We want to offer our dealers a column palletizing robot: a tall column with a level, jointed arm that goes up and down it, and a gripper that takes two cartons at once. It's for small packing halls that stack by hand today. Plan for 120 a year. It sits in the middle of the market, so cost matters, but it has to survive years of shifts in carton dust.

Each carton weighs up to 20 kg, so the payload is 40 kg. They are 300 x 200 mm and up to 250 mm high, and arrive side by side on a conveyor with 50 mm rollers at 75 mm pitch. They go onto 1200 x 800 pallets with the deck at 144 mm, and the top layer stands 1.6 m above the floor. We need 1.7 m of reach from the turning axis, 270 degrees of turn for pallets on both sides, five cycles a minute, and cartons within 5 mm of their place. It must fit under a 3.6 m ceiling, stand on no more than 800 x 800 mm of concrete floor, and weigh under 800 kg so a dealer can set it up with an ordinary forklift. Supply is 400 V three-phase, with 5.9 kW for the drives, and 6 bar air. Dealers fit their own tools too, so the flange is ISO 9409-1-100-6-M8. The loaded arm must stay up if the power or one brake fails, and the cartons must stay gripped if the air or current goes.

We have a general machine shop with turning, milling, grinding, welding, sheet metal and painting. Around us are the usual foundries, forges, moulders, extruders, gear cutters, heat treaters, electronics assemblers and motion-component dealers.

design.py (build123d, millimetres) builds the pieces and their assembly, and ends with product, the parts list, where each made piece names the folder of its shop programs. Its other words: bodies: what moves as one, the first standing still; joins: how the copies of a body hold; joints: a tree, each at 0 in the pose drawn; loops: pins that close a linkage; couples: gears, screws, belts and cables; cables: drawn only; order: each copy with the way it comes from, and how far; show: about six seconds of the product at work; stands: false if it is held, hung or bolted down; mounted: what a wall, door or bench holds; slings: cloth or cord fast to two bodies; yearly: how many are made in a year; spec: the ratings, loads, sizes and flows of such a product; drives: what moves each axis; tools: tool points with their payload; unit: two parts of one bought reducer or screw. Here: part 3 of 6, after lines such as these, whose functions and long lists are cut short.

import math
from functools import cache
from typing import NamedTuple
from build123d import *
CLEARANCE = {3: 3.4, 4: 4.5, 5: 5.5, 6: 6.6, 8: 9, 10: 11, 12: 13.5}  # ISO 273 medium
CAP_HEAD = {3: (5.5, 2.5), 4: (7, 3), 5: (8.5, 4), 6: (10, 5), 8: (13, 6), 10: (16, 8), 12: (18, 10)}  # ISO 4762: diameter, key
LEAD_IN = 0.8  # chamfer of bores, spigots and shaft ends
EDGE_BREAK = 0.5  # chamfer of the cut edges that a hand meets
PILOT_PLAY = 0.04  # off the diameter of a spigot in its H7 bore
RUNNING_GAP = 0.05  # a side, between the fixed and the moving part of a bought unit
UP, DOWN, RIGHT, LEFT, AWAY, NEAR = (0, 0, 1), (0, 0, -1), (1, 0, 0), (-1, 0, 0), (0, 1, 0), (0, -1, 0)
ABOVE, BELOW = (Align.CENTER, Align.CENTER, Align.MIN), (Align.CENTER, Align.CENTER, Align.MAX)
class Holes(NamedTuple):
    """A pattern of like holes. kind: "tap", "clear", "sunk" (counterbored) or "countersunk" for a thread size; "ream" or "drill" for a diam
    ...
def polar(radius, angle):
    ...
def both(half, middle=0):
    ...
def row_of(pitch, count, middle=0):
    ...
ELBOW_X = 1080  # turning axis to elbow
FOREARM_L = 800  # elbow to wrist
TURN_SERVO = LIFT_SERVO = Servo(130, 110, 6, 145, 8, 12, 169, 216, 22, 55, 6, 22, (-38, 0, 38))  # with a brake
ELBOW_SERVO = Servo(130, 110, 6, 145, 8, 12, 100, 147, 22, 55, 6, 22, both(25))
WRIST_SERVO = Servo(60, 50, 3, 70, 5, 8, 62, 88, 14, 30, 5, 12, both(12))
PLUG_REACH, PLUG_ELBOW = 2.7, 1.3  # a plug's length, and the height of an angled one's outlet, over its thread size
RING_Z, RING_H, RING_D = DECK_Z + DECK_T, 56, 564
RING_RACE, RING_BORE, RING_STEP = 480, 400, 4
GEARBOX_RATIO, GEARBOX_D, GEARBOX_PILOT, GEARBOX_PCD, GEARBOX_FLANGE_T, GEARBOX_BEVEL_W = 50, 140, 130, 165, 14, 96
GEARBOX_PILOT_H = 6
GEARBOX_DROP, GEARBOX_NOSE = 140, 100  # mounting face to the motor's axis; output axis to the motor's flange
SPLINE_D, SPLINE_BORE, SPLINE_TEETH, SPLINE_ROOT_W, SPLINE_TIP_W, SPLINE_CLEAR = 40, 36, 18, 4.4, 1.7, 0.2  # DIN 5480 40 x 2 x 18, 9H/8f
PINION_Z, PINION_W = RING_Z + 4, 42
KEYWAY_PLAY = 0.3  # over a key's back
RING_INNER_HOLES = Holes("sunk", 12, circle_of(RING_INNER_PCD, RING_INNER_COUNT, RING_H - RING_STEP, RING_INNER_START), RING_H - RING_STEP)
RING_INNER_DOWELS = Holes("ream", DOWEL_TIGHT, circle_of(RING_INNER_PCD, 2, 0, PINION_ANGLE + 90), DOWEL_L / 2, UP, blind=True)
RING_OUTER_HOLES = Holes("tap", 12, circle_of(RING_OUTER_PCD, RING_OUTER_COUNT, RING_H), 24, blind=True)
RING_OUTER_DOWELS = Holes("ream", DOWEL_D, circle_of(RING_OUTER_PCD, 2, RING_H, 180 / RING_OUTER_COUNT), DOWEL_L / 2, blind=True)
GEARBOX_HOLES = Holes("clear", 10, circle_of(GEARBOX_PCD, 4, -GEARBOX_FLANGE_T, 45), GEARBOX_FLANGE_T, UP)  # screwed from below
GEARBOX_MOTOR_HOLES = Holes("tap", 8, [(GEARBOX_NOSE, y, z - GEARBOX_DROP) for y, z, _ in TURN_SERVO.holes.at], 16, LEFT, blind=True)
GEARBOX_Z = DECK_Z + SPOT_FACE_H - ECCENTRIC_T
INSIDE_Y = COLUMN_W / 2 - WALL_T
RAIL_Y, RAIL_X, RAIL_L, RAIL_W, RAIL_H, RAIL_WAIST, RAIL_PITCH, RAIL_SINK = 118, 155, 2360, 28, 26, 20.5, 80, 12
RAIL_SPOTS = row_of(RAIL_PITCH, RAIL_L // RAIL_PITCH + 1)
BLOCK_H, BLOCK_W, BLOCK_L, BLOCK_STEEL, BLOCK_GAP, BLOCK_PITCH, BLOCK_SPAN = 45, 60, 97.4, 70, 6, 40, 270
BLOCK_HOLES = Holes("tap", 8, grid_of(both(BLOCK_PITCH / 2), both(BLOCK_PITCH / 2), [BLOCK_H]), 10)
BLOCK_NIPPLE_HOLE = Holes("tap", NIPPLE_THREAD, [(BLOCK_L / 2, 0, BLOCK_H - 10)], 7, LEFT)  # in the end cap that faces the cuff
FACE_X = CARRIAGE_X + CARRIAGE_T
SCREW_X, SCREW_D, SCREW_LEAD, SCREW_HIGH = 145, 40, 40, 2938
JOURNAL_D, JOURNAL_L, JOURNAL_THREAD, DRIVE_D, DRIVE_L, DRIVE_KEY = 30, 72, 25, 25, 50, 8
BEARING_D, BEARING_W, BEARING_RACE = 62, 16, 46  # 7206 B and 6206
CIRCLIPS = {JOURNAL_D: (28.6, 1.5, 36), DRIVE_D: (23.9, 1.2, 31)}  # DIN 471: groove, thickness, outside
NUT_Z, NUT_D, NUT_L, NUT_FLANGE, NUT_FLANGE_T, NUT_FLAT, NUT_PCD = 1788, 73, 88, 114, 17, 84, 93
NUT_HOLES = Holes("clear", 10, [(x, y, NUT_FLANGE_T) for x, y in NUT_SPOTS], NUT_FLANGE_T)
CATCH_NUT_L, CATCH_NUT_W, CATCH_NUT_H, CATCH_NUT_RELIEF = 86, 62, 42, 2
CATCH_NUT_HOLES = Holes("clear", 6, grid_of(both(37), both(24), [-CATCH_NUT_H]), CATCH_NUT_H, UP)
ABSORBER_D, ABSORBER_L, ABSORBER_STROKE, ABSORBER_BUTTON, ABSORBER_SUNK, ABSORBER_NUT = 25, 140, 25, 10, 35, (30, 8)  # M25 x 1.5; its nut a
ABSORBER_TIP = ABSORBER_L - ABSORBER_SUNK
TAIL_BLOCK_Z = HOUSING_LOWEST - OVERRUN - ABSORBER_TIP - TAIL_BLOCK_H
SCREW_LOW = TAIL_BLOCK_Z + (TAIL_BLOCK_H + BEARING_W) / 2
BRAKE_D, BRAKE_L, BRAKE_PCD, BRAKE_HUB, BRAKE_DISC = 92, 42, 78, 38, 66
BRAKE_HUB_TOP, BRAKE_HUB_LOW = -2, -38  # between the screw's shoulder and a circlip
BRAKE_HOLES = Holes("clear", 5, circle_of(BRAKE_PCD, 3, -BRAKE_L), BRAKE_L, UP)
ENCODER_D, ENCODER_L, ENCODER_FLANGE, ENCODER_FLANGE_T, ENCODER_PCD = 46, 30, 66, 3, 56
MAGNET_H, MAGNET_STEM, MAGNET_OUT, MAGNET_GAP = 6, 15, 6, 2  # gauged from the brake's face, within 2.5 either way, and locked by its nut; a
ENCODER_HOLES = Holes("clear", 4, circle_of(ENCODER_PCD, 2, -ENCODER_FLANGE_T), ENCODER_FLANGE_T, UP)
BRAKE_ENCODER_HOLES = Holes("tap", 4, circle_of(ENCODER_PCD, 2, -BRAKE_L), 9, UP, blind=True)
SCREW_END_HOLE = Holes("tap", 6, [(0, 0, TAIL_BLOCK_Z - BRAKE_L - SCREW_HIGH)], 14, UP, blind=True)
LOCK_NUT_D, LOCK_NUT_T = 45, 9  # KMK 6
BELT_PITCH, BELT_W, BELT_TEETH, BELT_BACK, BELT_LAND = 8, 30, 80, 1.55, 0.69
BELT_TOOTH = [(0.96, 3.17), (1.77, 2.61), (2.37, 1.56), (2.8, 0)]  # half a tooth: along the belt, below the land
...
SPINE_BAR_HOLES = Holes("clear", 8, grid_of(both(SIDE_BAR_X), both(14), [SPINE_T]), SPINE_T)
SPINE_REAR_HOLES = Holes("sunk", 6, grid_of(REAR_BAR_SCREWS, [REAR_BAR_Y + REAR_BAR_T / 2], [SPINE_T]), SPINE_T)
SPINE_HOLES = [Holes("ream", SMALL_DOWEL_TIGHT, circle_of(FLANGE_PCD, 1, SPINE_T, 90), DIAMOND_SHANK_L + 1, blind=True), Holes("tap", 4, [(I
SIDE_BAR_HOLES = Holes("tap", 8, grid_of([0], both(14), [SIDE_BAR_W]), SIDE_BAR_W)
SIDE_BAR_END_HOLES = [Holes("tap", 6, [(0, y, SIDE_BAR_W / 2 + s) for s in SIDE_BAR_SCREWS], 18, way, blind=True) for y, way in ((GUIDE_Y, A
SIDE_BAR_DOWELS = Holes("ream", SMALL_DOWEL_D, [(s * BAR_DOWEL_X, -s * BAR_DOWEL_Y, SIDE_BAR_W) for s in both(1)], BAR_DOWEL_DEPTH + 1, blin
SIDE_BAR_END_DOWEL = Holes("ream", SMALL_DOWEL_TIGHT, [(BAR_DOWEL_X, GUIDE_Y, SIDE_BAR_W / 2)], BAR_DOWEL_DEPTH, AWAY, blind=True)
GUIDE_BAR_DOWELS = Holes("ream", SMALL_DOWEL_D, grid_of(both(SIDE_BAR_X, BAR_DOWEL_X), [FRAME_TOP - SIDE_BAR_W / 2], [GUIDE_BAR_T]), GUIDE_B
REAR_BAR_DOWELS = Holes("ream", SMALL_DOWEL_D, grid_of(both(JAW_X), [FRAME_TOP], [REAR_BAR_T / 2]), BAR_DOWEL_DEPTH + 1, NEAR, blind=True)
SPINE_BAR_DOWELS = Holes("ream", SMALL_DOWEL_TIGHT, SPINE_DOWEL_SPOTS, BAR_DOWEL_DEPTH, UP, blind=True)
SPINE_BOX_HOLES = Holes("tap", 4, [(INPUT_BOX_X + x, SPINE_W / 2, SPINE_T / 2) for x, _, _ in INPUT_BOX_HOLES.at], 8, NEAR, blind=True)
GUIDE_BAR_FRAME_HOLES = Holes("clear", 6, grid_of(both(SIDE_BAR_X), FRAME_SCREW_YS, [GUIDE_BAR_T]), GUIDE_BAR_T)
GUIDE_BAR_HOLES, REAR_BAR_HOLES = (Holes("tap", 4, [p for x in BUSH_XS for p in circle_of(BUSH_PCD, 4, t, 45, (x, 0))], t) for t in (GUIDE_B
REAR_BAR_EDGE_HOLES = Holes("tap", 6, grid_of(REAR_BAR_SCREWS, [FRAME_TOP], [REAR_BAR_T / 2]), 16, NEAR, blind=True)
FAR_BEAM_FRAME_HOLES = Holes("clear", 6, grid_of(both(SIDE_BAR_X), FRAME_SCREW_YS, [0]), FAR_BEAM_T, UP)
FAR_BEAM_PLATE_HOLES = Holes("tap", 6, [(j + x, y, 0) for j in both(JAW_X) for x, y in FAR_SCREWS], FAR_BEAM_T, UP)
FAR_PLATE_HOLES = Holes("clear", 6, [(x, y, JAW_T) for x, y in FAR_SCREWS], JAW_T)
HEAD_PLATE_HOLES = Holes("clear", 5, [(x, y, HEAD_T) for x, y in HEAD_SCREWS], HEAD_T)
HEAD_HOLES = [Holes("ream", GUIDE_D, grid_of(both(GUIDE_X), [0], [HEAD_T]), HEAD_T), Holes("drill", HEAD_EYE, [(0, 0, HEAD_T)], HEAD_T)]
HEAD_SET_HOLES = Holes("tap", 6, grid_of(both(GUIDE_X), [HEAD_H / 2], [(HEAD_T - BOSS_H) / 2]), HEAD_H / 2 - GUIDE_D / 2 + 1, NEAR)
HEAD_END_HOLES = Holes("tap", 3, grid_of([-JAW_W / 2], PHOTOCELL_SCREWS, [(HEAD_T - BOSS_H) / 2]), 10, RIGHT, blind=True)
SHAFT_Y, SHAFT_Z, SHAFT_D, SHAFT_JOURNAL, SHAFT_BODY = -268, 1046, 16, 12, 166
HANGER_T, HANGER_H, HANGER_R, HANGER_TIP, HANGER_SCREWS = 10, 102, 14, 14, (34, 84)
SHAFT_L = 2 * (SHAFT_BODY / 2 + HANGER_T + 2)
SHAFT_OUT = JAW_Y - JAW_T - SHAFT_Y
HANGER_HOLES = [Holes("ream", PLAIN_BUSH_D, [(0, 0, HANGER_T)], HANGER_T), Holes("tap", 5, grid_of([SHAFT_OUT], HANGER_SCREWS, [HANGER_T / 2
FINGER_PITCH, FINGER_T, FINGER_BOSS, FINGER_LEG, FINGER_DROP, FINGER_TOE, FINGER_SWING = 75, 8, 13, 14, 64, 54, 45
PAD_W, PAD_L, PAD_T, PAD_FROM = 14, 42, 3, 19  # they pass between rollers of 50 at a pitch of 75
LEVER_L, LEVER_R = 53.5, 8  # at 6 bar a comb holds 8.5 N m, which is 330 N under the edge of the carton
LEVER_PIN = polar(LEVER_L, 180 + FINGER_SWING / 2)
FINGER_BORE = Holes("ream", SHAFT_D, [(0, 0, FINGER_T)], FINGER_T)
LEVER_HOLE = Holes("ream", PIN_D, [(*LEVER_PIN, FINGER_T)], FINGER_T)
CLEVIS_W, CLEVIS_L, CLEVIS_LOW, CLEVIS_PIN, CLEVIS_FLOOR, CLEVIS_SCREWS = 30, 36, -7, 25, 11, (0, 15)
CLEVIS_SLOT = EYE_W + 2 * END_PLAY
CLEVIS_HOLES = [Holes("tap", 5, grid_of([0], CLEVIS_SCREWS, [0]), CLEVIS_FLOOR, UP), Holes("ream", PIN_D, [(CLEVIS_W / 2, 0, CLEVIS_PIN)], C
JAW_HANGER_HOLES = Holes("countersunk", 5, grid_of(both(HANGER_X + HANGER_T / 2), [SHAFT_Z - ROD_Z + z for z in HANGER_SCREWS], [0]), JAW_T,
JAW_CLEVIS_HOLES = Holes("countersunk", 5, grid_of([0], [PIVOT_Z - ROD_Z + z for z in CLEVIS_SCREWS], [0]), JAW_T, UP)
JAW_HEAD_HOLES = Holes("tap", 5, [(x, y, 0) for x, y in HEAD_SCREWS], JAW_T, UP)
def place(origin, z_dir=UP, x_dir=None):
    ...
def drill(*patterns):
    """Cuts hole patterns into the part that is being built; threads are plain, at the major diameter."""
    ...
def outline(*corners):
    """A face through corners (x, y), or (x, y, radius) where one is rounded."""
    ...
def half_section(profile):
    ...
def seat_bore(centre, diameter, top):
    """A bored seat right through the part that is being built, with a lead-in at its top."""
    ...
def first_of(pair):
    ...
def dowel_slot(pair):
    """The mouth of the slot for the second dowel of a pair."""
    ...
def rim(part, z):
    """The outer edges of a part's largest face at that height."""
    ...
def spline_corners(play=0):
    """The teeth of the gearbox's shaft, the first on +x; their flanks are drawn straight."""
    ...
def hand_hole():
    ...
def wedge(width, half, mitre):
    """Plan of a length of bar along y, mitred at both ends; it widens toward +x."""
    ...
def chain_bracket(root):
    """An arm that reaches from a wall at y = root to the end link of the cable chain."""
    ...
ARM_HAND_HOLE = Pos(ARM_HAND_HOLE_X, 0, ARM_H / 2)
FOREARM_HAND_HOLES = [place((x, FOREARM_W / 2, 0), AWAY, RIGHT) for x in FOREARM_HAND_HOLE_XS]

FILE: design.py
@cache
def make_arm_tube():
    with BuildPart() as tube:
        with BuildSketch(Plane.YZ):
            RectangleRounded(ARM_W, ARM_H, ARM_CORNER)
            RectangleRounded(ARM_W - 2 * ARM_WALL, ARM_H - 2 * ARM_WALL, ARM_CORNER - ARM_WALL, mode=Mode.SUBTRACT)
        extrude(amount=ARM_L)
        with Locations((ELBOW_X - FACE_X, 0)):  # coped to the elbow pot
            Hole(POT_D / 2)
        drill(Holes("drill", LEAD_HOLE, [(ARM_LEAD_X - FACE_X, ARM_W / 2, ARM_LEAD_Z - ARM_Z)], ARM_WALL, NEAR), ARM_GLAND_HOLES, ARM_CONDUIT_HOLE, ARM_COVER_HOLES)
        extrude(ARM_HAND_HOLE * hand_hole(), -ARM_WALL, mode=Mode.SUBTRACT)
    return tube.part


@cache
def make_hand_hole_cover():
    with BuildPart() as cover:
        with BuildSketch():
            RectangleRounded(HAND_HOLE_L + 2 * HAND_HOLE_LAP, HAND_HOLE_W + 2 * HAND_HOLE_LAP, HAND_HOLE_LAP / 2)
        extrude(amount=COVER_T)
        drill(HAND_COVER_HOLES)
    return cover.part


@cache
def make_elbow_wedge():
    with BuildPart() as block:
        extrude(wedge(WEDGE_W, WEDGE_HALF, WEDGE_MITRE), WEDGE_T)
        drill(*WEDGE_HOLES)
    return block.part


@cache
def make_arm_rib():
    with BuildPart() as rib:
        with BuildSketch():
            Polygon((0, 0), (ARM_RIB_L, 0), (ARM_RIB_L, ARM_RIB_TIP), (2 * ARM_RIB_TIP, ARM_RIB_H), (0, ARM_RIB_H), align=None)
            for x, y, diameter in ARM_RIB_HOLES:
                with Locations((x, y)):
                    Circle(diameter / 2, mode=Mode.SUBTRACT)
        extrude(amount=ARM_RIB_T)
        chamfer(rib.edges().filter_by(Plane.XY), EDGE_BREAK)
    return rib.part


@cache
def make_arm_chain_bracket():
    return chain_bracket(ARM_W / 2)


POT_PROFILE = [(RV_PILOT, 0, 0.5), (POT_D, 0, 1), (POT_D, POT_H, 0.5), (POT_BORE, POT_H, LEAD_IN), (POT_BORE, POT_FLOOR), (RV_PILOT, POT_FLOOR, LEAD_IN)]
MAST_FLAT_Z = MAST_Z - POT_Z - 2
MOTOR_GROOVE_D = ELBOW_SERVO.pilot + 2 * MOTOR_RING_GROOVE
ADAPTER_PROFILE = [
    (RV_PILOT, 0, 1), (RV_D, 0, 0.5), (RV_D, ADAPTER_FLANGE_T, 0.5), (ADAPTER_BODY, ADAPTER_FLANGE_T), (ADAPTER_BODY, ADAPTER_H, 0.5), (MOTOR_GROOVE_D, ADAPTER_H, 0.2),
    (MOTOR_GROOVE_D, ADAPTER_H - MOTOR_RING_DEPTH), (ELBOW_SERVO.pilot, ADAPTER_H - MOTOR_RING_DEPTH, 0.3),
    (ELBOW_SERVO.pilot, ADAPTER_ROOM_H), (ADAPTER_ROOM, ADAPTER_ROOM_H), (ADAPTER_ROOM, RV_ABOVE + 1), (RV_PILOT, RV_ABOVE + 1),
]


@cache
def make_elbow_pot():
    with BuildPart() as pot:
        revolve(half_section(POT_PROFILE), Axis.Z)
        with Locations(Rot(0, 0, MAST_ANGLE) * Pos(MAST_R, 0, MAST_FLAT_Z)):  # flat for the conduit bracket
            Box(MAST_W, 2 * MAST_W, POT_H, align=(Align.MIN, Align.CENTER, Align.MIN), mode=Mode.SUBTRACT)
        drill(POT_RV_HOLES, POT_COVER_HOLES, POT_MAST_HOLES, POT_RELIEF_HOLE)
    return pot.part


@cache
def make_motor_adapter():
    with BuildPart() as adapter:
        revolve(half_section(ADAPTER_PROFILE), Axis.Z)
        drill(ADAPTER_HOLES, ADAPTER_MOTOR_HOLES, *ADAPTER_RELIEF_HOLES)
    return adapter.part


def round_cover(diameter, holes, servo=None):
    with BuildPart() as cover:
        with BuildSketch():
            Circle(diameter / 2)
            if servo:
                RectangleRounded(servo.frame + 2, servo.frame + 2, servo.frame / 10, mode=Mode.SUBTRACT)
        extrude(amount=COVER_T)
        drill(holes)
    return cover.part


@cache
def make_elbow_cover():
    with BuildPart() as cover:
        add(round_cover(POT_D, ELBOW_COVER_HOLES, ELBOW_SERVO))
        with Locations(Rot(0, 0, MAST_ANGLE) * Pos(MAST_R - 0.5, 0)):  # clears the conduit bracket
            Box(MAST_W, 2 * MAST_W, COVER_T, align=(Align.MIN, Align.CENTER, Align.MIN), mode=Mode.SUBTRACT)
    return cover.part


@cache
def make_hub_cover():
    return round_cover(HUB_D, HUB_COVER_HOLES)


@cache
def make_wrist_cover():
    return round_cover(WRIST_POT_D, WRIST_COVER_HOLES, WRIST_SERVO)


MAST_MITRE = MAST_T / 2 * math.tan(math.radians(22.5))
MAST_WAY = [(MAST_T / 2, 0), (MAST_T / 2, MAST_H - MAST_KNEE + MAST_MITRE), (MAST_MITRE - MAST_KNEE, MAST_H + MAST_T / 2), (-MAST_REACH, MAST_H + MAST_T / 2)]  # its centre line
MAST_EYE_HOLE = Holes("clear", 10, [(-MAST_EYE, 0, MAST_H + MAST_T)], MAST_T)


@cache
def make_conduit_bracket():
    with BuildPart() as bracket:
        with BuildLine(Plane.XZ):
            FilletPolyline(*MAST_WAY, radius=MAST_BEND)
        with BuildSketch():
            with Locations(MAST_WAY[0]):
                RectangleRounded(MAST_T, MAST_W, MAST_EDGE)
        sweep()
        drill(MAST_HOLES, MAST_EYE_HOLE)
    return bracket.part


HUB_PROFILE = [
    (0, HUB_BORE_H), (HUB_BORE, HUB_BORE_H), (HUB_BORE, 0, 0.5), (HUB_D, 0, 0.5), (HUB_D, HUB_H, 1),
    (RV_RECESS - PILOT_PLAY, HUB_H), (RV_RECESS - PILOT_PLAY, HUB_H + RV_RECESS_H - 1, LEAD_IN), (0, HUB_H + RV_RECESS_H - 1),
]
WRIST_POT_PROFILE = [(ROLLER_D, 0, LEAD_IN), (WRIST_POT_D, 0, 1), (WRIST_POT_D, WRIST_POT_H, 0.5), (WRIST_ROOM, WRIST_POT_H, 0.5), (WRIST_ROOM, WRIST_SEAT, LEAD_IN), (ROLLER_D, WRIST_SEAT)]
WRIST_ADAPTER_PROFILE = [
    (WRIST_RELIEF_D, 0, 0.5), (WRIST_ADAPTER_D, 0, 0.5), (WRIST_ADAPTER_D, WRIST_ADAPTER_T, LEAD_IN), (PLANET_PILOT, WRIST_ADAPTER_T, LEAD_IN),
    (PLANET_PILOT, WRIST_RELIEF_H), (WRIST_RELIEF_D, WRIST_RELIEF_H),
]

WRIST_HUB_PROFILE = [
    (PLANET_SHAFT, -WRIST_HUB_PILOT_H, 0.5), (WRIST_HUB_PILOT - PILOT_PLAY, -WRIST_HUB_PILOT_H, LEAD_IN), (WRIST_HUB_PILOT - PILOT_PLAY, 0), (WRIST_HUB_D, 0, 0.5), (WRIST_HUB_D, WRIST_HUB_T, 0.5),
    (ROLLER_BORE - 0.02, WRIST_HUB_T), (ROLLER_BORE - 0.02, WRIST_HUB_T + WRIST_HUB_SPIGOT_H, LEAD_IN), (PLANET_SHAFT, WRIST_HUB_T + WRIST_HUB_SPIGOT_H, LEAD_IN),
]
FLANGE_PROFILE = [
    (WRIST_HUB_PILOT, FLANGE_RECESS_H), (FLANGE_RECESS, FLANGE_RECESS_H), (FLANGE_RECESS, 0, LEAD_IN), (FLANGE_D, 0, 0.5), (FLANGE_D, FLANGE_T, 0.5), (WRIST_HUB_D, FLANGE_T),
    (WRIST_HUB_D, FLANGE_H, 0.5), (WRIST_HUB_PILOT, FLANGE_H, LEAD_IN),
]


@cache
def make_forearm_hub():
    with BuildPart() as hub:
        revolve(half_section(HUB_PROFILE), Axis.Z)
        with BuildSketch(Plane.XY.offset(HUB_H)):
            Circle(HUB_RING_BORE / 2 + O_RING_GROOVE)
            Circle(HUB_RING_BORE / 2, mode=Mode.SUBTRACT)
        extrude(amount=-HUB_RING_DEPTH, mode=Mode.SUBTRACT)
        drill(HUB_HOLES, HUB_DOWEL, HUB_RIM_HOLES, *HUB_GREASE_HOLES)
    return hub.part


@cache
def make_elbow_dog():
    with BuildPart() as dog:
        with BuildSketch() as plate:
            Rectangle(ELBOW_DOG_L, ELBOW_DOG_W, align=(Align.MIN, Align.CENTER))
            Circle(HUB_D / 2, mode=Mode.SUBTRACT)
            fillet(plate.vertices(), 2)
        extrude(amount=ELBOW_DOG_T)
    return dog.part


@cache
def make_forearm_tube():
    with BuildPart() as tube:
        with BuildSketch(Plane.YZ.offset(FOREARM_FROM)):
            RectangleRounded(FOREARM_W, FOREARM_W, FOREARM_CORNER)
            RectangleRounded(FOREARM_W - 2 * FOREARM_WALL, FOREARM_W - 2 * FOREARM_WALL, FOREARM_CORNER - FOREARM_WALL, mode=Mode.SUBTRACT)
        extrude(amount=FOREARM_TO - FOREARM_FROM)
        Hole(HUB_D / 2)  # coped to the hub
        with Locations((FOREARM_L, 0)):  # and to the wrist pot
            Hole(WRIST_POT_D / 2)
        drill(FOREARM_CONDUIT_HOLE, FOREARM_GLAND_HOLES, FOREARM_AIR_HOLE, FOREARM_COVER_HOLES)
        for at in FOREARM_HAND_HOLES:
            extrude(at * hand_hole(), -FOREARM_WALL, mode=Mode.SUBTRACT)
    return tube.part


@cache
def make_wrist_pot():
    with BuildPart() as pot:
        revolve(half_section(WRIST_POT_PROFILE), Axis.Z)
        drill(WRIST_POT_HOLES, WRIST_RIM_HOLES)
    return pot.part


@cache
def make_wrist_adapter():
    with BuildPart() as adapter:
        revolve(half_section(WRIST_ADAPTER_PROFILE), Axis.Z)
        drill(WRIST_ADAPTER_HOLES, WRIST_ADAPTER_PLANET_HOLES)
    return adapter.part


@cache
def make_wrist_hub():
    with BuildPart() as hub:
        revolve(half_section(WRIST_HUB_PROFILE), Axis.Z)
        add(keyed_bore(PLANET_SHAFT, PLANET_KEY, -WRIST_HUB_PILOT_H, WRIST_HUB_T + WRIST_HUB_SPIGOT_H), mode=Mode.SUBTRACT)
        drill(WRIST_HUB_HOLES, WRIST_HUB_FLANGE_HOLES, WRIST_HUB_SET_HOLE)
    return hub.part


@cache
def make_tool_flange():
    with BuildPart() as flange:
        revolve(half_section(FLANGE_PROFILE), Axis.Z)
        drill(FLANGE_HOLES, FLANGE_DOWEL, FLANGE_OUT_HOLES)
    return flange.part


# ================================================================ made pieces: gripper
def spine_plan():
    with BuildSketch() as plan:
        RectangleRounded(SPINE_L, SPINE_W, 3)
        Circle(SPINE_DISC / 2)
        fillet([v for v in plan.vertices() if abs(abs(v.Y) - SPINE_W / 2) < 0.01 and abs(v.X) < SPINE_DISC], SPINE_FILLET)
    return plan.face()


@cache
def make_gripper_spine():
    with BuildPart() as spine:
        extrude(spine_plan(), SPINE_T)
        chamfer(rim(spine, 0) + rim(spine, SPINE_T), EDGE_BREAK)
        with Locations((0, 0, SPINE_T)):
            Cylinder((FLANGE_RECESS - PILOT_PLAY) / 2, SPINE_PILOT_H, align=ABOVE)
        chamfer(spine.edges().group_by(Axis.Z)[-1], LEAD_IN)
        drill(SPINE_FLANGE_HOLES, SPINE_BAR_HOLES, SPINE_REAR_HOLES, *SPINE_HOLES, SPINE_BAR_DOWELS, SPINE_BOX_HOLES)
    return spine.part


@cache
def make_side_bar():
    with BuildPart() as bar:
        with Locations((0, GUIDE_Y)):
            Box(SIDE_BAR_W, SIDE_BAR_L, SIDE_BAR_W, align=(Align.CENTER, Align.MIN, Align.MIN))
        drill(SIDE_BAR_HOLES, first_of(SIDE_BAR_DOWELS), *SIDE_BAR_END_HOLES, SIDE_BAR_END_DOWEL)
        extrude(dowel_slot(SIDE_BAR_DOWELS), -SIDE_BAR_DOWELS.depth, mode=Mode.SUBTRACT)
    return bar.part


@cache
def make_guide_bar():
    with BuildPart() as bar:
        with BuildSketch():
            with Locations((0, GUIDE_BAR_LOW)):
                RectangleRounded(GUIDE_BAR_L, FRAME_TOP - GUIDE_BAR_LOW, 6, align=(Align.CENTER, Align.MIN))
            with Locations(*[(x, 0) for x in both(JAW_X)]):
                Circle(JAW_CYLINDER.nose / 2 + 0.25, mode=Mode.SUBTRACT)
        extrude(amount=GUIDE_BAR_T)
        chamfer(rim(bar, 0) + rim(bar, GUIDE_BAR_T), EDGE_BREAK)
        for x in BUSH_XS:
            seat_bore((x, 0), BUSH_D, GUIDE_BAR_T)
        drill(GUIDE_BAR_FRAME_HOLES, GUIDE_BAR_HOLES, first_of(GUIDE_BAR_DOWELS))
        extrude(dowel_slot(GUIDE_BAR_DOWELS), -GUIDE_BAR_DOWELS.depth, mode=Mode.SUBTRACT)
    return bar.part


def rear_bar_plan(top):
    end, step, under = SIDE_BAR_X - GUIDE_BAR_LOW, SIDE_BAR_X - SIDE_BAR_W / 2 - 1, FRAME_TOP - SIDE_BAR_W - 1  # it passes under the side bars
    half = [(end, GUIDE_BAR_LOW, 20), (end, under, 20), (step, under, 1), (step, top)]
    return outline(*half, *[(-x, *rest) for x, *rest in half[::-1]])


@cache
def make_rear_guide_bar():
    with BuildPart() as bar:
        with BuildSketch():
            add(rear_bar_plan(FRAME_TOP))
            with Locations(*[(x, (REAR_SLOT_L - REAR_SLOT_W) / 2) for x in both(JAW_X)]):
                SlotOverall(REAR_SLOT_L, REAR_SLOT_W, rotation=90, mode=Mode.SUBTRACT)
        extrude(amount=REAR_BAR_T)
        chamfer(rim(bar, 0) + rim(bar, REAR_BAR_T), EDGE_BREAK)
        for x in BUSH_XS:
            seat_bore((x, 0), BUSH_D, REAR_BAR_T)
        drill(REAR_BAR_HOLES, REAR_BAR_EDGE_HOLES, first_of(REAR_BAR_DOWELS))
        extrude(dowel_slot(REAR_BAR_DOWELS), -REAR_BAR_DOWELS.depth, mode=Mode.SUBTRACT)
    return bar.part


@cache
def make_far_beam():
    with BuildPart() as beam:
        with Locations((0, FRAME_TOP)):
            Box(SPINE_L, FAR_BEAM_H, FAR_BEAM_T, align=(Align.CENTER, Align.MAX, Align.MIN))
        chamfer(beam.edges(), EDGE_BREAK)
        drill(FAR_BEAM_FRAME_HOLES, FAR_BEAM_PLATE_HOLES)
    return beam.part


def chevrons(rows):
    with BuildSketch() as slots:
        for side in both(1):
            with Locations(*[(side * SLOT_X, y) for y in rows]):
                SlotOverall(SLOT_L, SLOT_W, rotation=side * 50)
    return slots.sketch


def far_slots():
    with BuildSketch() as slots:
        add(chevrons(FAR_SLOT_YS))
        with Locations(*[(0, y) for y in FAR_SLOT_YS]):
            SlotOverall(SLOT_L, SLOT_W, rotation=90)
    return slots.sketch


@cache
def make_far_plate():
    half = [(JAW_W / 2, FAR_LOW, 5), (JAW_W / 2, JAW_TOP, 5), (FAR_TAB / 2, JAW_TOP, 3), (FAR_TAB / 2, FRAME_TOP, 5)]
    with BuildPart() as plate:
        extrude(outline(*half, *[(-x, y, r) for x, y, r in half[::-1]]), JAW_T)
        extrude(far_slots(), JAW_T, mode=Mode.SUBTRACT)
        chamfer(plate.edges().group_by(Axis.Z)[0] + rim(plate, JAW_T), EDGE_BREAK)
        drill(FAR_PLATE_HOLES)
    return plate.part


@cache
def make_jaw_plate():
    with BuildPart() as plate:
        with BuildSketch():
            with Locations((0, JAW_LOW)):
                RectangleRounded(JAW_W, JAW_TOP - JAW_LOW, 3, align=(Align.CENTER, Align.MIN))
            Circle(CLEARANCE[JAW_CYLINDER.rod_thread] / 2, mode=Mode.SUBTRACT)
            with Locations(*[(x, 0) for x in both(GUIDE_X)]):
                Circle(GUIDE_D / 2 + 0.5, mode=Mode.SUBTRACT)
        extrude(amount=JAW_T)
        extrude(chevrons(JAW_SLOT_YS), JAW_T, mode=Mode.SUBTRACT)
        drill(JAW_HEAD_HOLES, JAW_HANGER_HOLES, JAW_CLEVIS_HOLES)
    return plate.part


def facing_plan(low, slots):
    with BuildSketch() as plan:
        with Locations((0, FACING_TOP)):
            RectangleRounded(FACING_W, FACING_TOP - low - FACING_MARGIN, 5, align=(Align.CENTER, Align.MAX))
        add(slots, mode=Mode.SUBTRACT)
    return plan.sketch


@cache
def make_far_facing():
    with BuildPart() as rubber:
        extrude(facing_plan(FAR_LOW, far_slots()), FACING_T)
    return rubber.part


@cache
def make_jaw_facing():
    low, high = (y for _, y, _ in JAW_CLEVIS_HOLES.at)
    with BuildPart() as rubber:
        with BuildSketch():
            add(facing_plan(JAW_LOW, chevrons(JAW_SLOT_YS)))
            with Locations((0, (low + high) / 2)):  # leaves the clevis' screws free
                SlotCenterToCenter(high - low, 13, rotation=90, mode=Mode.SUBTRACT)
        extrude(amount=FACING_T)
    return rubber.part


@cache
def make_jaw_head():
    with BuildPart() as head:
        Box(JAW_W, HEAD_H, HEAD_T - BOSS_H, align=ABOVE)
        with Locations(*[(x, 0) for x in BOSS_XS]):
            Cylinder(BOSS_D / 2, HEAD_T, align=ABOVE)
        drill(HEAD_PLATE_HOLES, *HEAD_HOLES, HEAD_SET_HOLES, HEAD_END_HOLES)
    return head.part


GUIDE_PROFILE = [(0, 0), (GUIDE_D - 0.02, 0, LEAD_IN), (GUIDE_D - 0.02, GUIDE_L, LEAD_IN), (0, GUIDE_L)]
SHAFT_PROFILE = [
    (0, -SHAFT_L / 2), (SHAFT_JOURNAL - 0.06, -SHAFT_L / 2, LEAD_IN), (SHAFT_JOURNAL - 0.06, -SHAFT_BODY / 2), (SHAFT_D - PILOT_PLAY, -SHAFT_BODY / 2, 0.3),
    (SHAFT_D - PILOT_PLAY, SHAFT_BODY / 2, 0.3), (SHAFT_JOURNAL - 0.06, SHAFT_BODY / 2), (SHAFT_JOURNAL - 0.06, SHAFT_L / 2, LEAD_IN), (0, SHAFT_L / 2),
]


@cache
def make_guide_rod():
    with BuildPart() as rod:
        revolve(half_section(GUIDE_PROFILE), Axis.Z)
    return rod.part


@cache
def make_finger_shaft():
    with BuildPart() as shaft:
        revolve(half_section(SHAFT_PROFILE), Axis.Z)
    return shaft.part


@cache
def make_shaft_hanger():
    with BuildPart() as hanger:
        extrude(outline((-HANGER_R, -HANGER_R, HANGER_R - 1), (SHAFT_OUT, -HANGER_R, HANGER_R - 1), (SHAFT_OUT, HANGER_H), (SHAFT_OUT - HANGER_TIP, HANGER_H, 5), (-HANGER_R, HANGER_R, 20)), HANGER_T)
        drill(*HANGER_HOLES)
    return hanger.part


def finger_side():
    """A hook, as it hangs under the load."""
    leg, heel = FINGER_LEG / 2, -FINGER_DROP - 11
    with BuildSketch() as side:
        add(outline((-leg, 0), (-leg, heel, 8), (FINGER_TOE, -FINGER_DROP - 5, 2), (FINGER_TOE, -FINGER_DROP), (leg, -FINGER_DROP, 4), (leg, 0)))
        Circle(FINGER_BOSS)
    return side.sketch


@cache
def make_finger():
    with BuildPart() as finger:
        extrude(finger_side(), FINGER_T)
        drill(FINGER_BORE)
    return finger.part


@cache
def make_lever_finger():
    with BuildPart() as finger:
        extrude(finger_side(), FINGER_T)
        with BuildSketch():
            with Locations((LEVER_PIN[0] / 2, LEVER_PIN[1] / 2)):
                SlotCenterToCenter(LEVER_L, 2 * LEVER_R, rotation=FINGER_SWING / 2)
        extrude(amount=FINGER_T)
        drill(FINGER_BORE, LEVER_HOLE)
    return finger.part


@cache
def make_finger_pad():
    with BuildPart() as pad:
        extrude(outline((0, -PAD_W / 2, 2), (PAD_L, -PAD_W / 2, 5), (PAD_L, PAD_W / 2, 5), (0, PAD_W / 2, 2)), PAD_T)
    return pad.part


@cache
def make_cylinder_clevis():
    with BuildPart() as clevis:
        with Locations((0, CLEVIS_LOW)):
            Box(CLEVIS_W, CLEVIS_W, CLEVIS_L, align=(Align.CENTER, Align.MIN, Align.MIN))
        with Locations((0, 0, CLEVIS_FLOOR)):
            Box(CLEVIS_SLOT, 2 * CLEVIS_W, CLEVIS_L, align=ABOVE, mode=Mode.SUBTRACT)
        drill(*CLEVIS_HOLES)
    return clevis.part


# ================================================================ bought pieces: drives
def key_on(shaft, width, height, start, length):
    """The key that comes fitted to a shaft along z, on its +x side."""
    with BuildPart() as key:
        with BuildSketch(Plane.YZ):
            with Locations((0, start + length / 2)):
                SlotOverall(length, width - 0.03, rotation=90)
        extrude(amount=shaft / 2 + height)
    return key.part


def keyed_bore(shaft, key, low, high):
    with BuildPart() as bore:
        with Locations((0, 0, low)):
            Cylinder(shaft / 2, high - low, align=ABOVE)
            Box(shaft / 2 + 0.4 * key + KEYWAY_PLAY, key, high - low, align=(Align.MIN, Align.CENTER, Align.MIN))
    return bore.part


def rotor_profile(servo, gap):
    core, shaft, tail = 0.5 * servo.frame + 2 * gap, servo.shaft - 0.02 + 2 * gap, 0.5 * servo.shaft + 2 * gap
    front, rear, end = gap - 2 * servo.flange, servo.flange - servo.stator - gap, 6 - servo.length - gap
    return [(0, end), (tail, end), (tail, rear), (core, rear), (core, front), (shaft, front), (shaft, servo.shaft_l, 0.5), (0, servo.shaft_l)]


@cache
def make_servo_case(servo):
    """Flange face on z = 0, shaft toward +z, sockets on +x; the rear cap holds the encoder."""
    half, notch = servo.frame / 2, servo.holes.at[0][0] - CAP_HEAD[servo.screw][0] / 2 - 1.5
    with BuildPart() as case:
        with BuildSketch():
            RectangleRounded(servo.frame, servo.frame, servo.frame / 10)
        extrude(amount=-servo.flange)
        with BuildSketch(Plane.XY.offset(-servo.flange)) as stator:
            Rectangle(servo.frame, servo.frame)
            with GridLocations(2 * notch + half, 2 * notch + half, 2, 2):
                RectangleRounded(half, half, servo.screw / 2, mode=Mode.SUBTRACT)
            with Locations(*[(x, y) for x in row_of(servo.frame / 7, 4) for y in both(half)]):  # cooling grooves
                Circle(servo.frame / 50, mode=Mode.SUBTRACT)
        extrude(stator.sketch, servo.flange - servo.stator)
        with Locations((0, 0, -servo.stator)):
            if servo.frame > 100:
                Cylinder(0.33 * servo.frame, servo.length - servo.stator, align=BELOW)
            else:
                Box(2 * notch, servo.frame - 2, servo.length - servo.stator, align=BELOW)
                Box(servo.frame - 2, 2 * notch, servo.length - servo.stator, align=BELOW)
        chamfer(case.faces().sort_by(Axis.Z)[0].edges(), servo.frame / 40)
        revolve(half_section([(0, 0), (servo.pilot - PILOT_PLAY, 0), (servo.pilot - PILOT_PLAY, servo.pilot_h, 0.5), (0, servo.pilot_h)]), Axis.Z)
        with Locations(*[place((half - 4, y, servo.socket_z), RIGHT) for y in servo.sockets]):
            Cylinder(servo.socket / 2, 4 + 0.6 * servo.socket, align=ABOVE)
        revolve(half_section(rotor_profile(servo, RUNNING_GAP)), Axis.Z, mode=Mode.SUBTRACT)
        drill(servo.holes)
    return case.part


@cache
def make_servo_rotor(servo):
    with BuildPart() as rotor:
        revolve(half_section(rotor_profile(servo, 0)), Axis.Z)
        add(key_on(servo.shaft, servo.key, 0.4 * servo.key, 0.3 * servo.shaft_l, 0.65 * servo.shaft_l))
    return rotor.part


@cache
def make_servo_plug(thread, angled=False):
    """Keyed round plug with a coupling nut; the lead leaves along +z, or along +x if angled."""
    nut, body = 1.36 * thread, 1.1 * thread
    with BuildPart() as plug:
        top = (PLUG_ELBOW + 0.55 if angled else PLUG_REACH) * thread
        revolve(half_section([(thread, 1), (nut, 1, 0.6), (nut, 0.75 * thread, 0.6), (body, 0.75 * thread), (body, top, 0.2 * thread), (0, top), (0, 0.6 * thread), (thread, 0.6 * thread)]), Axis.Z)
        if angled:
            with Locations(place((0, 0, PLUG_ELBOW * thread), RIGHT)):
                Cylinder(0.42 * thread, PLUG_REACH * thread / 2, align=ABOVE)
    return plug.part


def ring_race(gap):
    middle = RING_H / 2
    return [(RING_RACE + 2 * gap, middle - 9), (RING_RACE + 2 * gap + 16, middle), (RING_RACE + 2 * gap, middle + 9)]


@cache
def make_slewing_inner_ring():
    top = RING_H - RING_STEP
    with BuildPart() as ring:
        revolve(half_section([(RING_BORE, 0, 1), (RING_RACE, 0), *ring_race(0), (RING_RACE, top), (RING_BORE, top, 1)]), Axis.Z)
        drill(RING_INNER_HOLES, RING_INNER_DOWELS)
    return ring.part


@cache
def make_slewing_outer_ring():
    bore, groove = RING_RACE + 2 * RUNNING_GAP, RING_STEP + 5
    with BuildPart() as ring:
        rim = [(RING_D, RING_STEP, 1), (RING_D, groove), (RING_D - 10, groove), (RING_D - 10, groove + 4), (RING_D, groove + 4), (RING_D, RING_H, 0.5)]
        revolve(half_section([(bore, RING_STEP), *rim, (bore, RING_H), *ring_race(RUNNING_GAP)[::-1]]), Axis.Z)
        with Locations(place((1 - RING_D / 2, 0, 0.7 * RING_H), LEFT)):  # grease nipple
            Cylinder(5, 6, align=ABOVE)
            Cylinder(3, 14, align=ABOVE)
        drill(RING_OUTER_HOLES, RING_OUTER_DOWELS)
    return ring.part


GEARBOX_INPUT_AT = place((GEARBOX_NOSE, 0, -GEARBOX_DROP), LEFT, AWAY)
GEARBOX_SHAFT_Z = PINION_Z - GEARBOX_Z


def gearbox_output_profile(gap):
    """Shaft, planet carrier and bevel wheel."""
    top, wheel, core = GEARBOX_SHAFT_Z + PINION_W - 0.5, 15 - GEARBOX_DROP, SPLINE_BORE - 2 * SPLINE_CLEAR
    return [
        (0, wheel - gap), (70 + 2 * gap, wheel - gap), (70 + 2 * gap, wheel + 12 + gap), (24 + 2 * gap, wheel + 12 + gap), (24 + 2 * gap, -80 - gap), (104 + 2 * gap, -80 - gap),
        (104 + 2 * gap, gap - 30), (55 + 2 * gap, gap - 30), (55 + 2 * gap, GEARBOX_SHAFT_Z), (core, GEARBOX_SHAFT_Z), (core, top), (0, top),
    ]


def gearbox_input_profile(gap):
    """Clamping hub and bevel pinion, along z from the motor's flange."""
    return [(0, 12 - gap), (46 + 2 * gap, 12 - gap), (46 + 2 * gap, 60 + gap), (28 + 2 * gap, 60 + gap), (28 + 2 * gap, 88 + gap), (0, 88 + gap)]


GEARBOX_END_HOLE = Holes("tap", 10, [(0, 0, GEARBOX_SHAFT_Z + PINION_W - 0.5)], 22, blind=True)


@cache
def make_gearbox_case():
    neck = GEARBOX_BEVEL_W / 2 - GEARBOX_DROP
    with BuildPart() as case:
        revolve(half_section([(0, neck), (GEARBOX_D - 2, neck, 3), (GEARBOX_D - 2, 0), (GEARBOX_PILOT - PILOT_PLAY, 0), (GEARBOX_PILOT - PILOT_PLAY, GEARBOX_PILOT_H, LEAD_IN), (0, GEARBOX_PILOT_H)]), Axis.Z)
        with BuildSketch():
            RectangleRounded(GEARBOX_D, GEARBOX_D, 12)
        extrude(amount=-GEARBOX_FLANGE_T)
        with Locations((0, 0, -GEARBOX_DROP)):
            Box(GEARBOX_BEVEL_W, GEARBOX_BEVEL_W, GEARBOX_BEVEL_W)
        with Locations(GEARBOX_INPUT_AT):
            Box(TURN_SERVO.frame, TURN_SERVO.frame, 22, align=ABOVE)
            Cylinder(GEARBOX_BEVEL_W / 2 - 2, GEARBOX_NOSE, align=ABOVE)
            Cylinder(TURN_SERVO.pilot / 2, TURN_SERVO.pilot_h + 2, align=ABOVE, mode=Mode.SUBTRACT)
            Cylinder(18, 13, align=ABOVE, mode=Mode.SUBTRACT)
        revolve(half_section(gearbox_output_profile(RUNNING_GAP)), Axis.Z, mode=Mode.SUBTRACT)
        revolve(GEARBOX_INPUT_AT * half_section(gearbox_input_profile(RUNNING_GAP)), Axis.Z.located(GEARBOX_INPUT_AT), mode=Mode.SUBTRACT)
        drill(GEARBOX_HOLES, GEARBOX_MOTOR_HOLES)
    return case.part


@cache
def make_gearbox_output():
    with BuildPart() as output:
        revolve(half_section(gearbox_output_profile(0)), Axis.Z)
        with BuildSketch(Plane.XY.offset(GEARBOX_SHAFT_Z)):
            add(outline(*spline_corners(0.02)))
            Circle(SPLINE_D / 2 - SPLINE_CLEAR, mode=Mode.INTERSECT)
        extrude(amount=PINION_W - 0.5)
        drill(GEARBOX_END_HOLE)
    return output.part


def reducer_input(profile, servo):
    with BuildPart() as hub:
        revolve(half_section(profile), Axis.Z)
        add(keyed_bore(servo.shaft, servo.key, 0, servo.shaft_l), mode=Mode.SUBTRACT)
    return hub.part


@cache
def make_gearbox_input():
    return reducer_input(gearbox_input_profile(0), TURN_SERVO)


def rv_carrier_side(gap):
    bore, race = RV_CARRIER + 2 * gap, RV_CARRIER + 12 + 2 * gap
    return [(bore, -6 - gap), (race, -6 - gap), (race, RV_FLANGE + gap), (bore, RV_FLANGE + gap)]


def rv_input_profile(gap):
    """Sleeve and input gear, along z from the motor's flange."""
    return [(0, 10 - gap), (38 + 2 * gap, 10 - gap), (38 + 2 * gap, 62 + gap), (18 + 2 * gap, 62 + gap), (18 + 2 * gap, 92 + gap), (0, 92 + gap)]


RV_INPUT_AT = place((0, 0, RV_FLANGE + ADAPTER_H), DOWN, LEFT)
O_RING_Z = RV_FLANGE + RV_ABOVE / 2 + 0.5


@cache
def make_rv_case():
    pilot, bore, top = RV_PILOT - PILOT_PLAY, RV_CARRIER + 2 * RUNNING_GAP, RV_FLANGE + RV_ABOVE
    low, high = both(O_RING_GROOVE / 2, O_RING_Z)
    with BuildPart() as case:
        outside = [(pilot, -RV_BELOW, LEAD_IN), (pilot, 0), (RV_D, 0, 0.5), (RV_D, RV_FLANGE, 0.5), (pilot, RV_FLANGE), (pilot, low), (O_RING_BORE, low), (O_RING_BORE, high), (pilot, high), (pilot, top, 0.5)]
        revolve(half_section([(bore, -RV_BELOW), *outside, (bore, top), *rv_carrier_side(RUNNING_GAP)[::-1]]), Axis.Z)
        drill(RV_HOLES)
    return case.part


@cache
def make_rv_carrier():
    with BuildPart() as carrier:
        revolve(half_section([(0, RV_OUT + RV_RECESS_H), (RV_RECESS, RV_OUT + RV_RECESS_H), (RV_RECESS, RV_OUT, 0.5), (RV_CARRIER, RV_OUT, 0.5), *rv_carrier_side(0), (RV_CARRIER, RV_TOP, 1), (0, RV_TOP)]), Axis.Z)
        revolve(RV_INPUT_AT * half_section(rv_input_profile(RUNNING_GAP)), Axis.Z, mode=Mode.SUBTRACT)
        Hole(2 * GREASE_WAY)
        drill(RV_OUT_HOLES, RV_DOWEL)
    return carrier.part


@cache
def make_rv_input():
    return reducer_input(rv_input_profile(0), ELBOW_SERVO)

@cache
def make_o_ring(bore, cord):
    with BuildPart() as ring:
        Torus((bore + cord) / 2, cord / 2)
    return ring.part


def wrist_output_profile(gap):
    """Shaft and planet carrier."""
    shaft, neck, carrier = PLANET_SHAFT - 0.02, 30 + 2 * gap, 70 + 2 * gap
    return [(0, -PLANET_SHAFT_L), (shaft, -PLANET_SHAFT_L, 0.5), (shaft, -10), (neck, -10), (neck, 20 - gap), (carrier, 20 - gap), (carrier, 46 + gap), (0, 46 + gap)]


def wrist_input_profile(gap):
    return [(0, 6 - gap), (30 + 2 * gap, 6 - gap), (30 + 2 * gap, 34 + gap), (12 + 2 * gap, 34 + gap), (12 + 2 * gap, 58 + gap), (0, 58 + gap)]


PLANET_INPUT_AT = place((0, 0, PLANET_H), DOWN, LEFT)


@cache
def make_wrist_reducer_case():
    spigot, pilot = PLANET_PILOT - PILOT_PLAY, WRIST_SERVO.pilot
    with BuildPart() as case:
        outside = [(spigot, -PLANET_PILOT_H, 0.5), (spigot, 0), (PLANET_D, 0, 0.5), (PLANET_D, PLANET_H, 1)]
        revolve(half_section([(0, -PLANET_PILOT_H), *outside, (pilot, PLANET_H, 0.5), (pilot, PLANET_H - 4), (24, PLANET_H - 4), (24, PLANET_H - 7), (0, PLANET_H - 7)]), Axis.Z)
        revolve(half_section(wrist_output_profile(RUNNING_GAP)), Axis.Z, mode=Mode.SUBTRACT)
        revolve(PLANET_INPUT_AT * half_section(wrist_input_profile(RUNNING_GAP)), Axis.Z, mode=Mode.SUBTRACT)
        drill(PLANET_HOLES, PLANET_MOTOR_HOLES)
    return case.part


@cache
def make_wrist_reducer_output():
    with BuildPart() as output:
        revolve(half_section(wrist_output_profile(0)), Axis.Z)
        add(key_on(PLANET_SHAFT, PLANET_KEY, 0.4 * PLANET_KEY, 2 - PLANET_SHAFT_L, 32))
        revolve(PLANET_INPUT_AT * half_section(wrist_input_profile(RUNNING_GAP)), Axis.Z, mode=Mode.SUBTRACT)
    return output.part


def roller_race(gap):
    race, middle = ROLLER_RACE + 2 * gap, ROLLER_W / 2
    return [(race, 0), (race, middle - 3), (race + 6, middle), (race, middle + 3), (race, ROLLER_W)]


@cache
def make_roller_inner_ring():
    with BuildPart() as ring:
        revolve(half_section([(ROLLER_BORE, 0, 0.6), *roller_race(0), (ROLLER_BORE, ROLLER_W, 0.6)]), Axis.Z)
        drill(ROLLER_INNER_HOLES)
    return ring.part


@cache
def make_roller_outer_ring():
    with BuildPart() as ring:
        revolve(half_section([(ROLLER_D, 0, 0.6), (ROLLER_D, ROLLER_W, 0.6), *roller_race(RUNNING_GAP)[::-1]]), Axis.Z)
        drill(ROLLER_OUTER_HOLES)
    return ring.part


@cache
def make_wrist_reducer_input():
    return reducer_input(wrist_input_profile(0), WRIST_SERVO)


# ================================================================ bought pieces: lift
def rail_section(play):
    wide, waist, h = RAIL_W / 2 + play, RAIL_WAIST / 2 + play, RAIL_H
    half = [(wide, -play), (wide, 0.45 * h), (waist, 0.58 * h), (waist, 0.68 * h), (wide, 0.8 * h), (wide, 0.95 * h + play), (wide - 0.05 * h, h + play)]
    return Plane.YZ * outline(*half, *[(-y, z) for y, z in half[::-1]])


@cache
def make_rail():
    with BuildPart() as rail:
        extrude(rail_section(0), RAIL_L / 2, both=True)
        with Locations(*[(x, 0, RAIL_H) for x in RAIL_SPOTS]):
            CounterBoreHole(CLEARANCE[8] / 2, 7, RAIL_SINK)
    return rail.part


@cache
def make_guide_block():
    with BuildPart() as block:
        with Locations((0, 0, BLOCK_GAP)):
            Box(BLOCK_STEEL, BLOCK_W, BLOCK_H - BLOCK_GAP, align=ABOVE)
            Box(BLOCK_L, BLOCK_W - 2, BLOCK_H - BLOCK_GAP - 2, align=ABOVE)  # end caps with their seals
        extrude(rail_section(RUNNING_GAP), BLOCK_L, both=True, mode=Mode.SUBTRACT)
        drill(BLOCK_HOLES, BLOCK_NIPPLE_HOLE)
    return block.part


@cache
def make_ball_screw():
    """z = 0 is the shoulder under the fixed bearings."""
    low, brake, journal, drive = SCREW_LOW - SCREW_HIGH, TAIL_BLOCK_Z - SCREW_HIGH, JOURNAL_D, DRIVE_D - 0.02

    def groove(shaft, diameter, top):
        root, bottom = CIRCLIPS[shaft][0], top - CIRCLIPS[shaft][1] - 0.1
        return [(diameter, bottom), (root, bottom), (root, top), (diameter, top)]

    with BuildPart() as screw:
        stub = [(0, brake - BRAKE_L), (drive, brake - BRAKE_L, 0.5), *groove(DRIVE_D, drive, brake + BRAKE_HUB_LOW), (drive, brake + BRAKE_HUB_TOP)]
        tail = [(journal, brake + BRAKE_HUB_TOP, 0.5), *groove(journal, journal, low - BEARING_W), (journal, low)]
        head = [(journal, 0), (journal, JOURNAL_L, 0.5), (drive, JOURNAL_L), (drive, JOURNAL_L + DRIVE_L, 0.5), (0, JOURNAL_L + DRIVE_L)]
        revolve(half_section([*stub, *tail, (SCREW_D, low, 1), (SCREW_D, 0, 1), *head]), Axis.Z)
        add(key_on(DRIVE_D, DRIVE_KEY, 0.25 * DRIVE_KEY, JOURNAL_L + 4, DRIVE_L - 10))
        add(key_on(DRIVE_D, DRIVE_KEY, 0.25 * DRIVE_KEY, brake + BRAKE_HUB_LOW + 2, BRAKE_HUB_TOP - BRAKE_HUB_LOW - 4))
        drill(SCREW_END_HOLE)
    return screw.part


def brake_rotor_side(gap):
    hub, disc = BRAKE_HUB + 2 * gap, BRAKE_DISC + 2 * gap
    return [(hub, gap - 10), (disc, gap - 10), (disc, -15 - gap), (hub, -15 - gap)]


@cache
def make_brake_case():
    """Magnet, springs and pressure plate; it hangs under z = 0."""
    bore = BRAKE_HUB + 2 * RUNNING_GAP
    with BuildPart() as case:
        revolve(half_section([(bore, -BRAKE_L), (BRAKE_D, -BRAKE_L, 1), (BRAKE_D, 0, 0.5), (bore, 0), *brake_rotor_side(RUNNING_GAP)]), Axis.Z)
        drill(BRAKE_HOLES, BRAKE_ENCODER_HOLES)
    return case.part


@cache
def make_brake_rotor():
    low, high = BRAKE_HUB_LOW, BRAKE_HUB_TOP
    with BuildPart() as rotor:
        revolve(half_section([(0, high), (BRAKE_HUB, high), *brake_rotor_side(0), (BRAKE_HUB, low), (0, low)]), Axis.Z)
        add(keyed_bore(DRIVE_D, DRIVE_KEY, low, high), mode=Mode.SUBTRACT)
    return rotor.part


@cache
def make_screw_encoder():
    """It hangs from its flange on z = 0, and reads the magnet across a gap."""
    room = MAGNET_OUT + MAGNET_H + MAGNET_GAP
    with BuildPart() as encoder:
        outside = [(ENCODER_D, -ENCODER_L, 1), (ENCODER_D, -ENCODER_FLANGE_T), (ENCODER_FLANGE, -ENCODER_FLANGE_T), (ENCODER_FLANGE, 0)]
        revolve(half_section([(0, -ENCODER_L), *outside, (DRIVE_D + 2, 0), (DRIVE_D + 2, -room), (0, -room)]), Axis.Z)
        drill(ENCODER_HOLES)
    return encoder.part


@cache
def make_encoder_magnet():
    with BuildPart() as magnet:
        with BuildSketch():
            RegularPolygon(6.5, 6, major_radius=False)
        extrude(amount=MAGNET_H)
        Cylinder(SCREW_END_HOLE.size / 2, MAGNET_STEM, align=BELOW)
    return magnet.part


@cache
def make_shock_absorber():
    """Threaded all along; z = 0 is the face of the piece that it is screwed into."""
    button = ABSORBER_TIP - ABSORBER_BUTTON
    nose = button - ABSORBER_STROKE
    with BuildPart() as absorber:
        revolve(half_section([(0, -ABSORBER_SUNK), (ABSORBER_D, -ABSORBER_SUNK, 1), (ABSORBER_D, nose, 1), (8, nose), (8, button), (20, button), (20, ABSORBER_TIP, 1.5), (0, ABSORBER_TIP)]), Axis.Z)
    return absorber.part


@cache
def make_ball_nut():
    with BuildPart() as nut:
        with BuildSketch():
            Circle(NUT_FLANGE / 2)
            Rectangle(NUT_FLAT, NUT_FLANGE, mode=Mode.INTERSECT)
        extrude(amount=NUT_FLANGE_T)
        revolve(half_section([(0, NUT_FLANGE_T - NUT_L), (NUT_D - PILOT_PLAY, NUT_FLANGE_T - NUT_L, LEAD_IN), (NUT_D - PILOT_PLAY, 0), (0, 0)]), Axis.Z)
        with Locations(place((NUT_FLAT / 2, 0, NUT_FLANGE_T / 2), RIGHT)):  # grease nipple
            Cylinder(4, 4, align=ABOVE)
            Cylinder(3, 11, align=ABOVE)
        Hole(SCREW_D / 2 + RUNNING_GAP)
        drill(NUT_HOLES)
    return nut.part


@cache
def make_catch_nut():
    """It hangs under z = 0; the ridges that run in the screw's groove are not drawn."""
    with BuildPart() as nut:
        Box(CATCH_NUT_L, CATCH_NUT_W, CATCH_NUT_H, align=BELOW)
        Cylinder(NUT_D / 2 + 1, CATCH_NUT_RELIEF, align=BELOW, mode=Mode.SUBTRACT)  # clears the ball nut's end
        Hole(SCREW_D / 2 + 0.5)
        drill(CATCH_NUT_HOLES)
    return nut.part


def bearing_race(gap):
    race = BEARING_RACE + 2 * gap
    return [(race, 0), (race, BEARING_W / 4), (race + 5, BEARING_W / 2), (race, 3 * BEARING_W / 4), (race, BEARING_W)]


@cache
def make_bearing_inner_ring():
    with BuildPart() as ring:
        revolve(half_section([(JOURNAL_D, 0, 1), *bearing_race(0), (JOURNAL_D, BEARING_W, 1)]), Axis.Z)
    return ring.part


@cache
def make_bearing_outer_ring():
    with BuildPart() as ring:
        revolve(half_section([(BEARING_D, 0, 1), (BEARING_D, BEARING_W, 1), *bearing_race(RUNNING_GAP)[::-1]]), Axis.Z)
    return ring.part


@cache
def make_circlip(shaft):
    """It hangs under z = 0."""
    groove, thickness, outside = CIRCLIPS[shaft]
    with BuildPart() as clip:
        with BuildSketch():
            Circle(outside / 2)
            Circle(groove / 2, mode=Mode.SUBTRACT)
            Rectangle(outside, 3, align=(Align.MIN, Align.CENTER), mode=Mode.SUBTRACT)
        extrude(amount=-thickness)
    return clip.part


@cache
def make_lock_nut():
    with BuildPart() as nut:
        with BuildSketch():
            Circle(LOCK_NUT_D / 2)
            Circle(JOURNAL_D / 2, mode=Mode.SUBTRACT)
            with PolarLocations(LOCK_NUT_D / 2, 4):
                Rectangle(4, 5, mode=Mode.SUBTRACT)
        extrude(amount=LOCK_NUT_T)
    return nut.part


def pulley_set_hole(hub_z, bore):
    return Holes("tap", 6, [(0, PULLEY_HUB_D / 2, hub_z + PULLEY_HUB_L / 2)], PULLEY_HUB_D / 2 - bore / 2 + 1, NEAR)


SMALL_SET_HOLE, LARGE_SET_HOLE = pulley_set_hole(-PULLEY_HUB_L, LIFT_SERVO.shaft), pulley_set_hole(PULLEY_W, DRIVE_D)


@cache
def make_pulley(teeth, bore, key, hub_z, flanges):
    """The first groove and the keyway lie on +x. The large one has only its lower flange, so that the belt slides on from above."""
    tip = teeth * BELT_PITCH / (2 * math.pi) - BELT_LAND
    with BuildPart() as pulley:
        with BuildSketch():
            Circle(tip)
            with PolarLocations(tip, teeth):
                add(outline((1, -3.3), (1, 3.3), (-3.6, 2.7, 2), (-3.6, -2.7, 2)), mode=Mode.SUBTRACT)
        extrude(amount=PULLEY_W)
        with Locations(*[(0, 0, 0), (0, 0, PULLEY_W - PULLEY_FLANGE_T)][:flanges]):
            Cylinder(tip + 4, PULLEY_FLANGE_T, align=ABOVE)
        with Locations((0, 0, hub_z)):
            Cylinder(PULLEY_HUB_D / 2, PULLEY_HUB_L, align=ABOVE)
        add(keyed_bore(bore, key, -PULLEY_HUB_L, PULLEY_W + PULLEY_HUB_L), mode=Mode.SUBTRACT)
        drill(pulley_set_hole(hub_z, bore))
    return pulley.part


def on_belt(s, out):
    """The point that lies s along the loop, clockwise from the small pulley's top, and out beyond the pitch line."""
    sin, cos, wrap = math.sin(BELT_LEAN), math.cos(BELT_LEAN), LARGE_R * (math.pi - 2 * BELT_LEAN)
    if s < BELT_RUN:
        return (SMALL_R + out) * sin + s * cos, (SMALL_R + out) * cos - s * sin
    if (s := s - BELT_RUN) < wrap:
        x, y = polar(LARGE_R + out, 90 - math.degrees(BELT_LEAN + s / LARGE_R))
        return BELT_CENTRES + x, y
    if (s := s - wrap) < BELT_RUN:
        return BELT_CENTRES + (LARGE_R + out) * sin - s * cos, -(LARGE_R + out) * cos - s * sin
    return polar(SMALL_R + out, math.degrees(BELT_LEAN - (s - BELT_RUN) / SMALL_R) - 90)


@cache
def make_belt():
    half = [(along, -BELT_LAND - depth) for along, depth in BELT_TOOTH]
    tooth = [(-along, out) for along, out in half[::-1]] + half
    small, large = on_belt(0, BELT_BACK), on_belt(BELT_RUN, BELT_BACK)
    with BuildPart() as belt:
        with BuildSketch():
            with BuildLine():
                Line(small, large)
                ThreePointArc(large, (BELT_CENTRES + LARGE_R + BELT_BACK, 0), (large[0], -large[1]))
                Line((large[0], -large[1]), (small[0], -small[1]))
                ThreePointArc((small[0], -small[1]), (-SMALL_R - BELT_BACK, 0), small)
            make_face()
            add(outline(*[on_belt((k + 0.5) * BELT_PITCH + along, out) for k in range(BELT_TEETH) for along, out in tooth]), mode=Mode.SUBTRACT)
        extrude(amount=BELT_W / 2, both=True)
    return belt.part


@cache
def make_bellows():
    """Pleats of coated fabric between two cuffs; the lowest sag under the weight of the rest, and a pleat grows shallower as it opens."""
    open_pitch = (BELLOWS_L - 2 * BELLOWS_CUFF - SAGGED_PLEATS * SAGGED_PITCH) / OPEN_PLEATS
    creases = [(0, 0), (BELLOWS_CUFF, 0)]
    for pitch in [SAGGED_PITCH] * SAGGED_PLEATS + [open_pitch] * OPEN_PLEATS:
        creases += [(creases[-1][0] + pitch / 2, math.sqrt(BELLOWS_FOLD**2 - pitch**2 / 4)), (creases[-1][0] + pitch, 0)]
    tab, inner, rim = INSIDE_Y - 1, BELLOWS_W / 2 - BELLOWS_FOLD + 3, BELLOWS_W / 2 - BELLOWS_T / 2
    half = [(BELLOWS_X + BELLOWS_T / 2, rim), (BELLOWS_BACK, rim), (BELLOWS_BACK, tab), (FRAME_TAB_X, tab), (FRAME_TAB_X, tab - FRAME_TAB_W), (BELLOWS_BACK, inner), (BELLOWS_X - BELLOWS_FOLD + 3, inner)]
    frame = outline(*half, *[(x, -y) for x, y in half[::-1]])

    def section(z, inset):
        front, side = BELLOWS_X - inset, BELLOWS_W / 2 - inset
        half = [(front + BELLOWS_T, side), (BELLOWS_BACK, side), (BELLOWS_BACK, side - BELLOWS_T), (front, side - BELLOWS_T)]
        return Pos(0, 0, z) * outline(*half, *[(x, -y) for x, y in half[::-1]])

    with BuildPart() as bellows:
        loft([section(*crease) for crease in [*creases, (BELLOWS_L, 0)]], ruled=True)
        extrude([Pos(0, 0, z) * frame for z, _ in creases[1::2][FRAME_EVERY:-1:FRAME_EVERY]], FRAME_T / 2, both=True)
        drill(BELLOWS_HOLES)
    return bellows.part
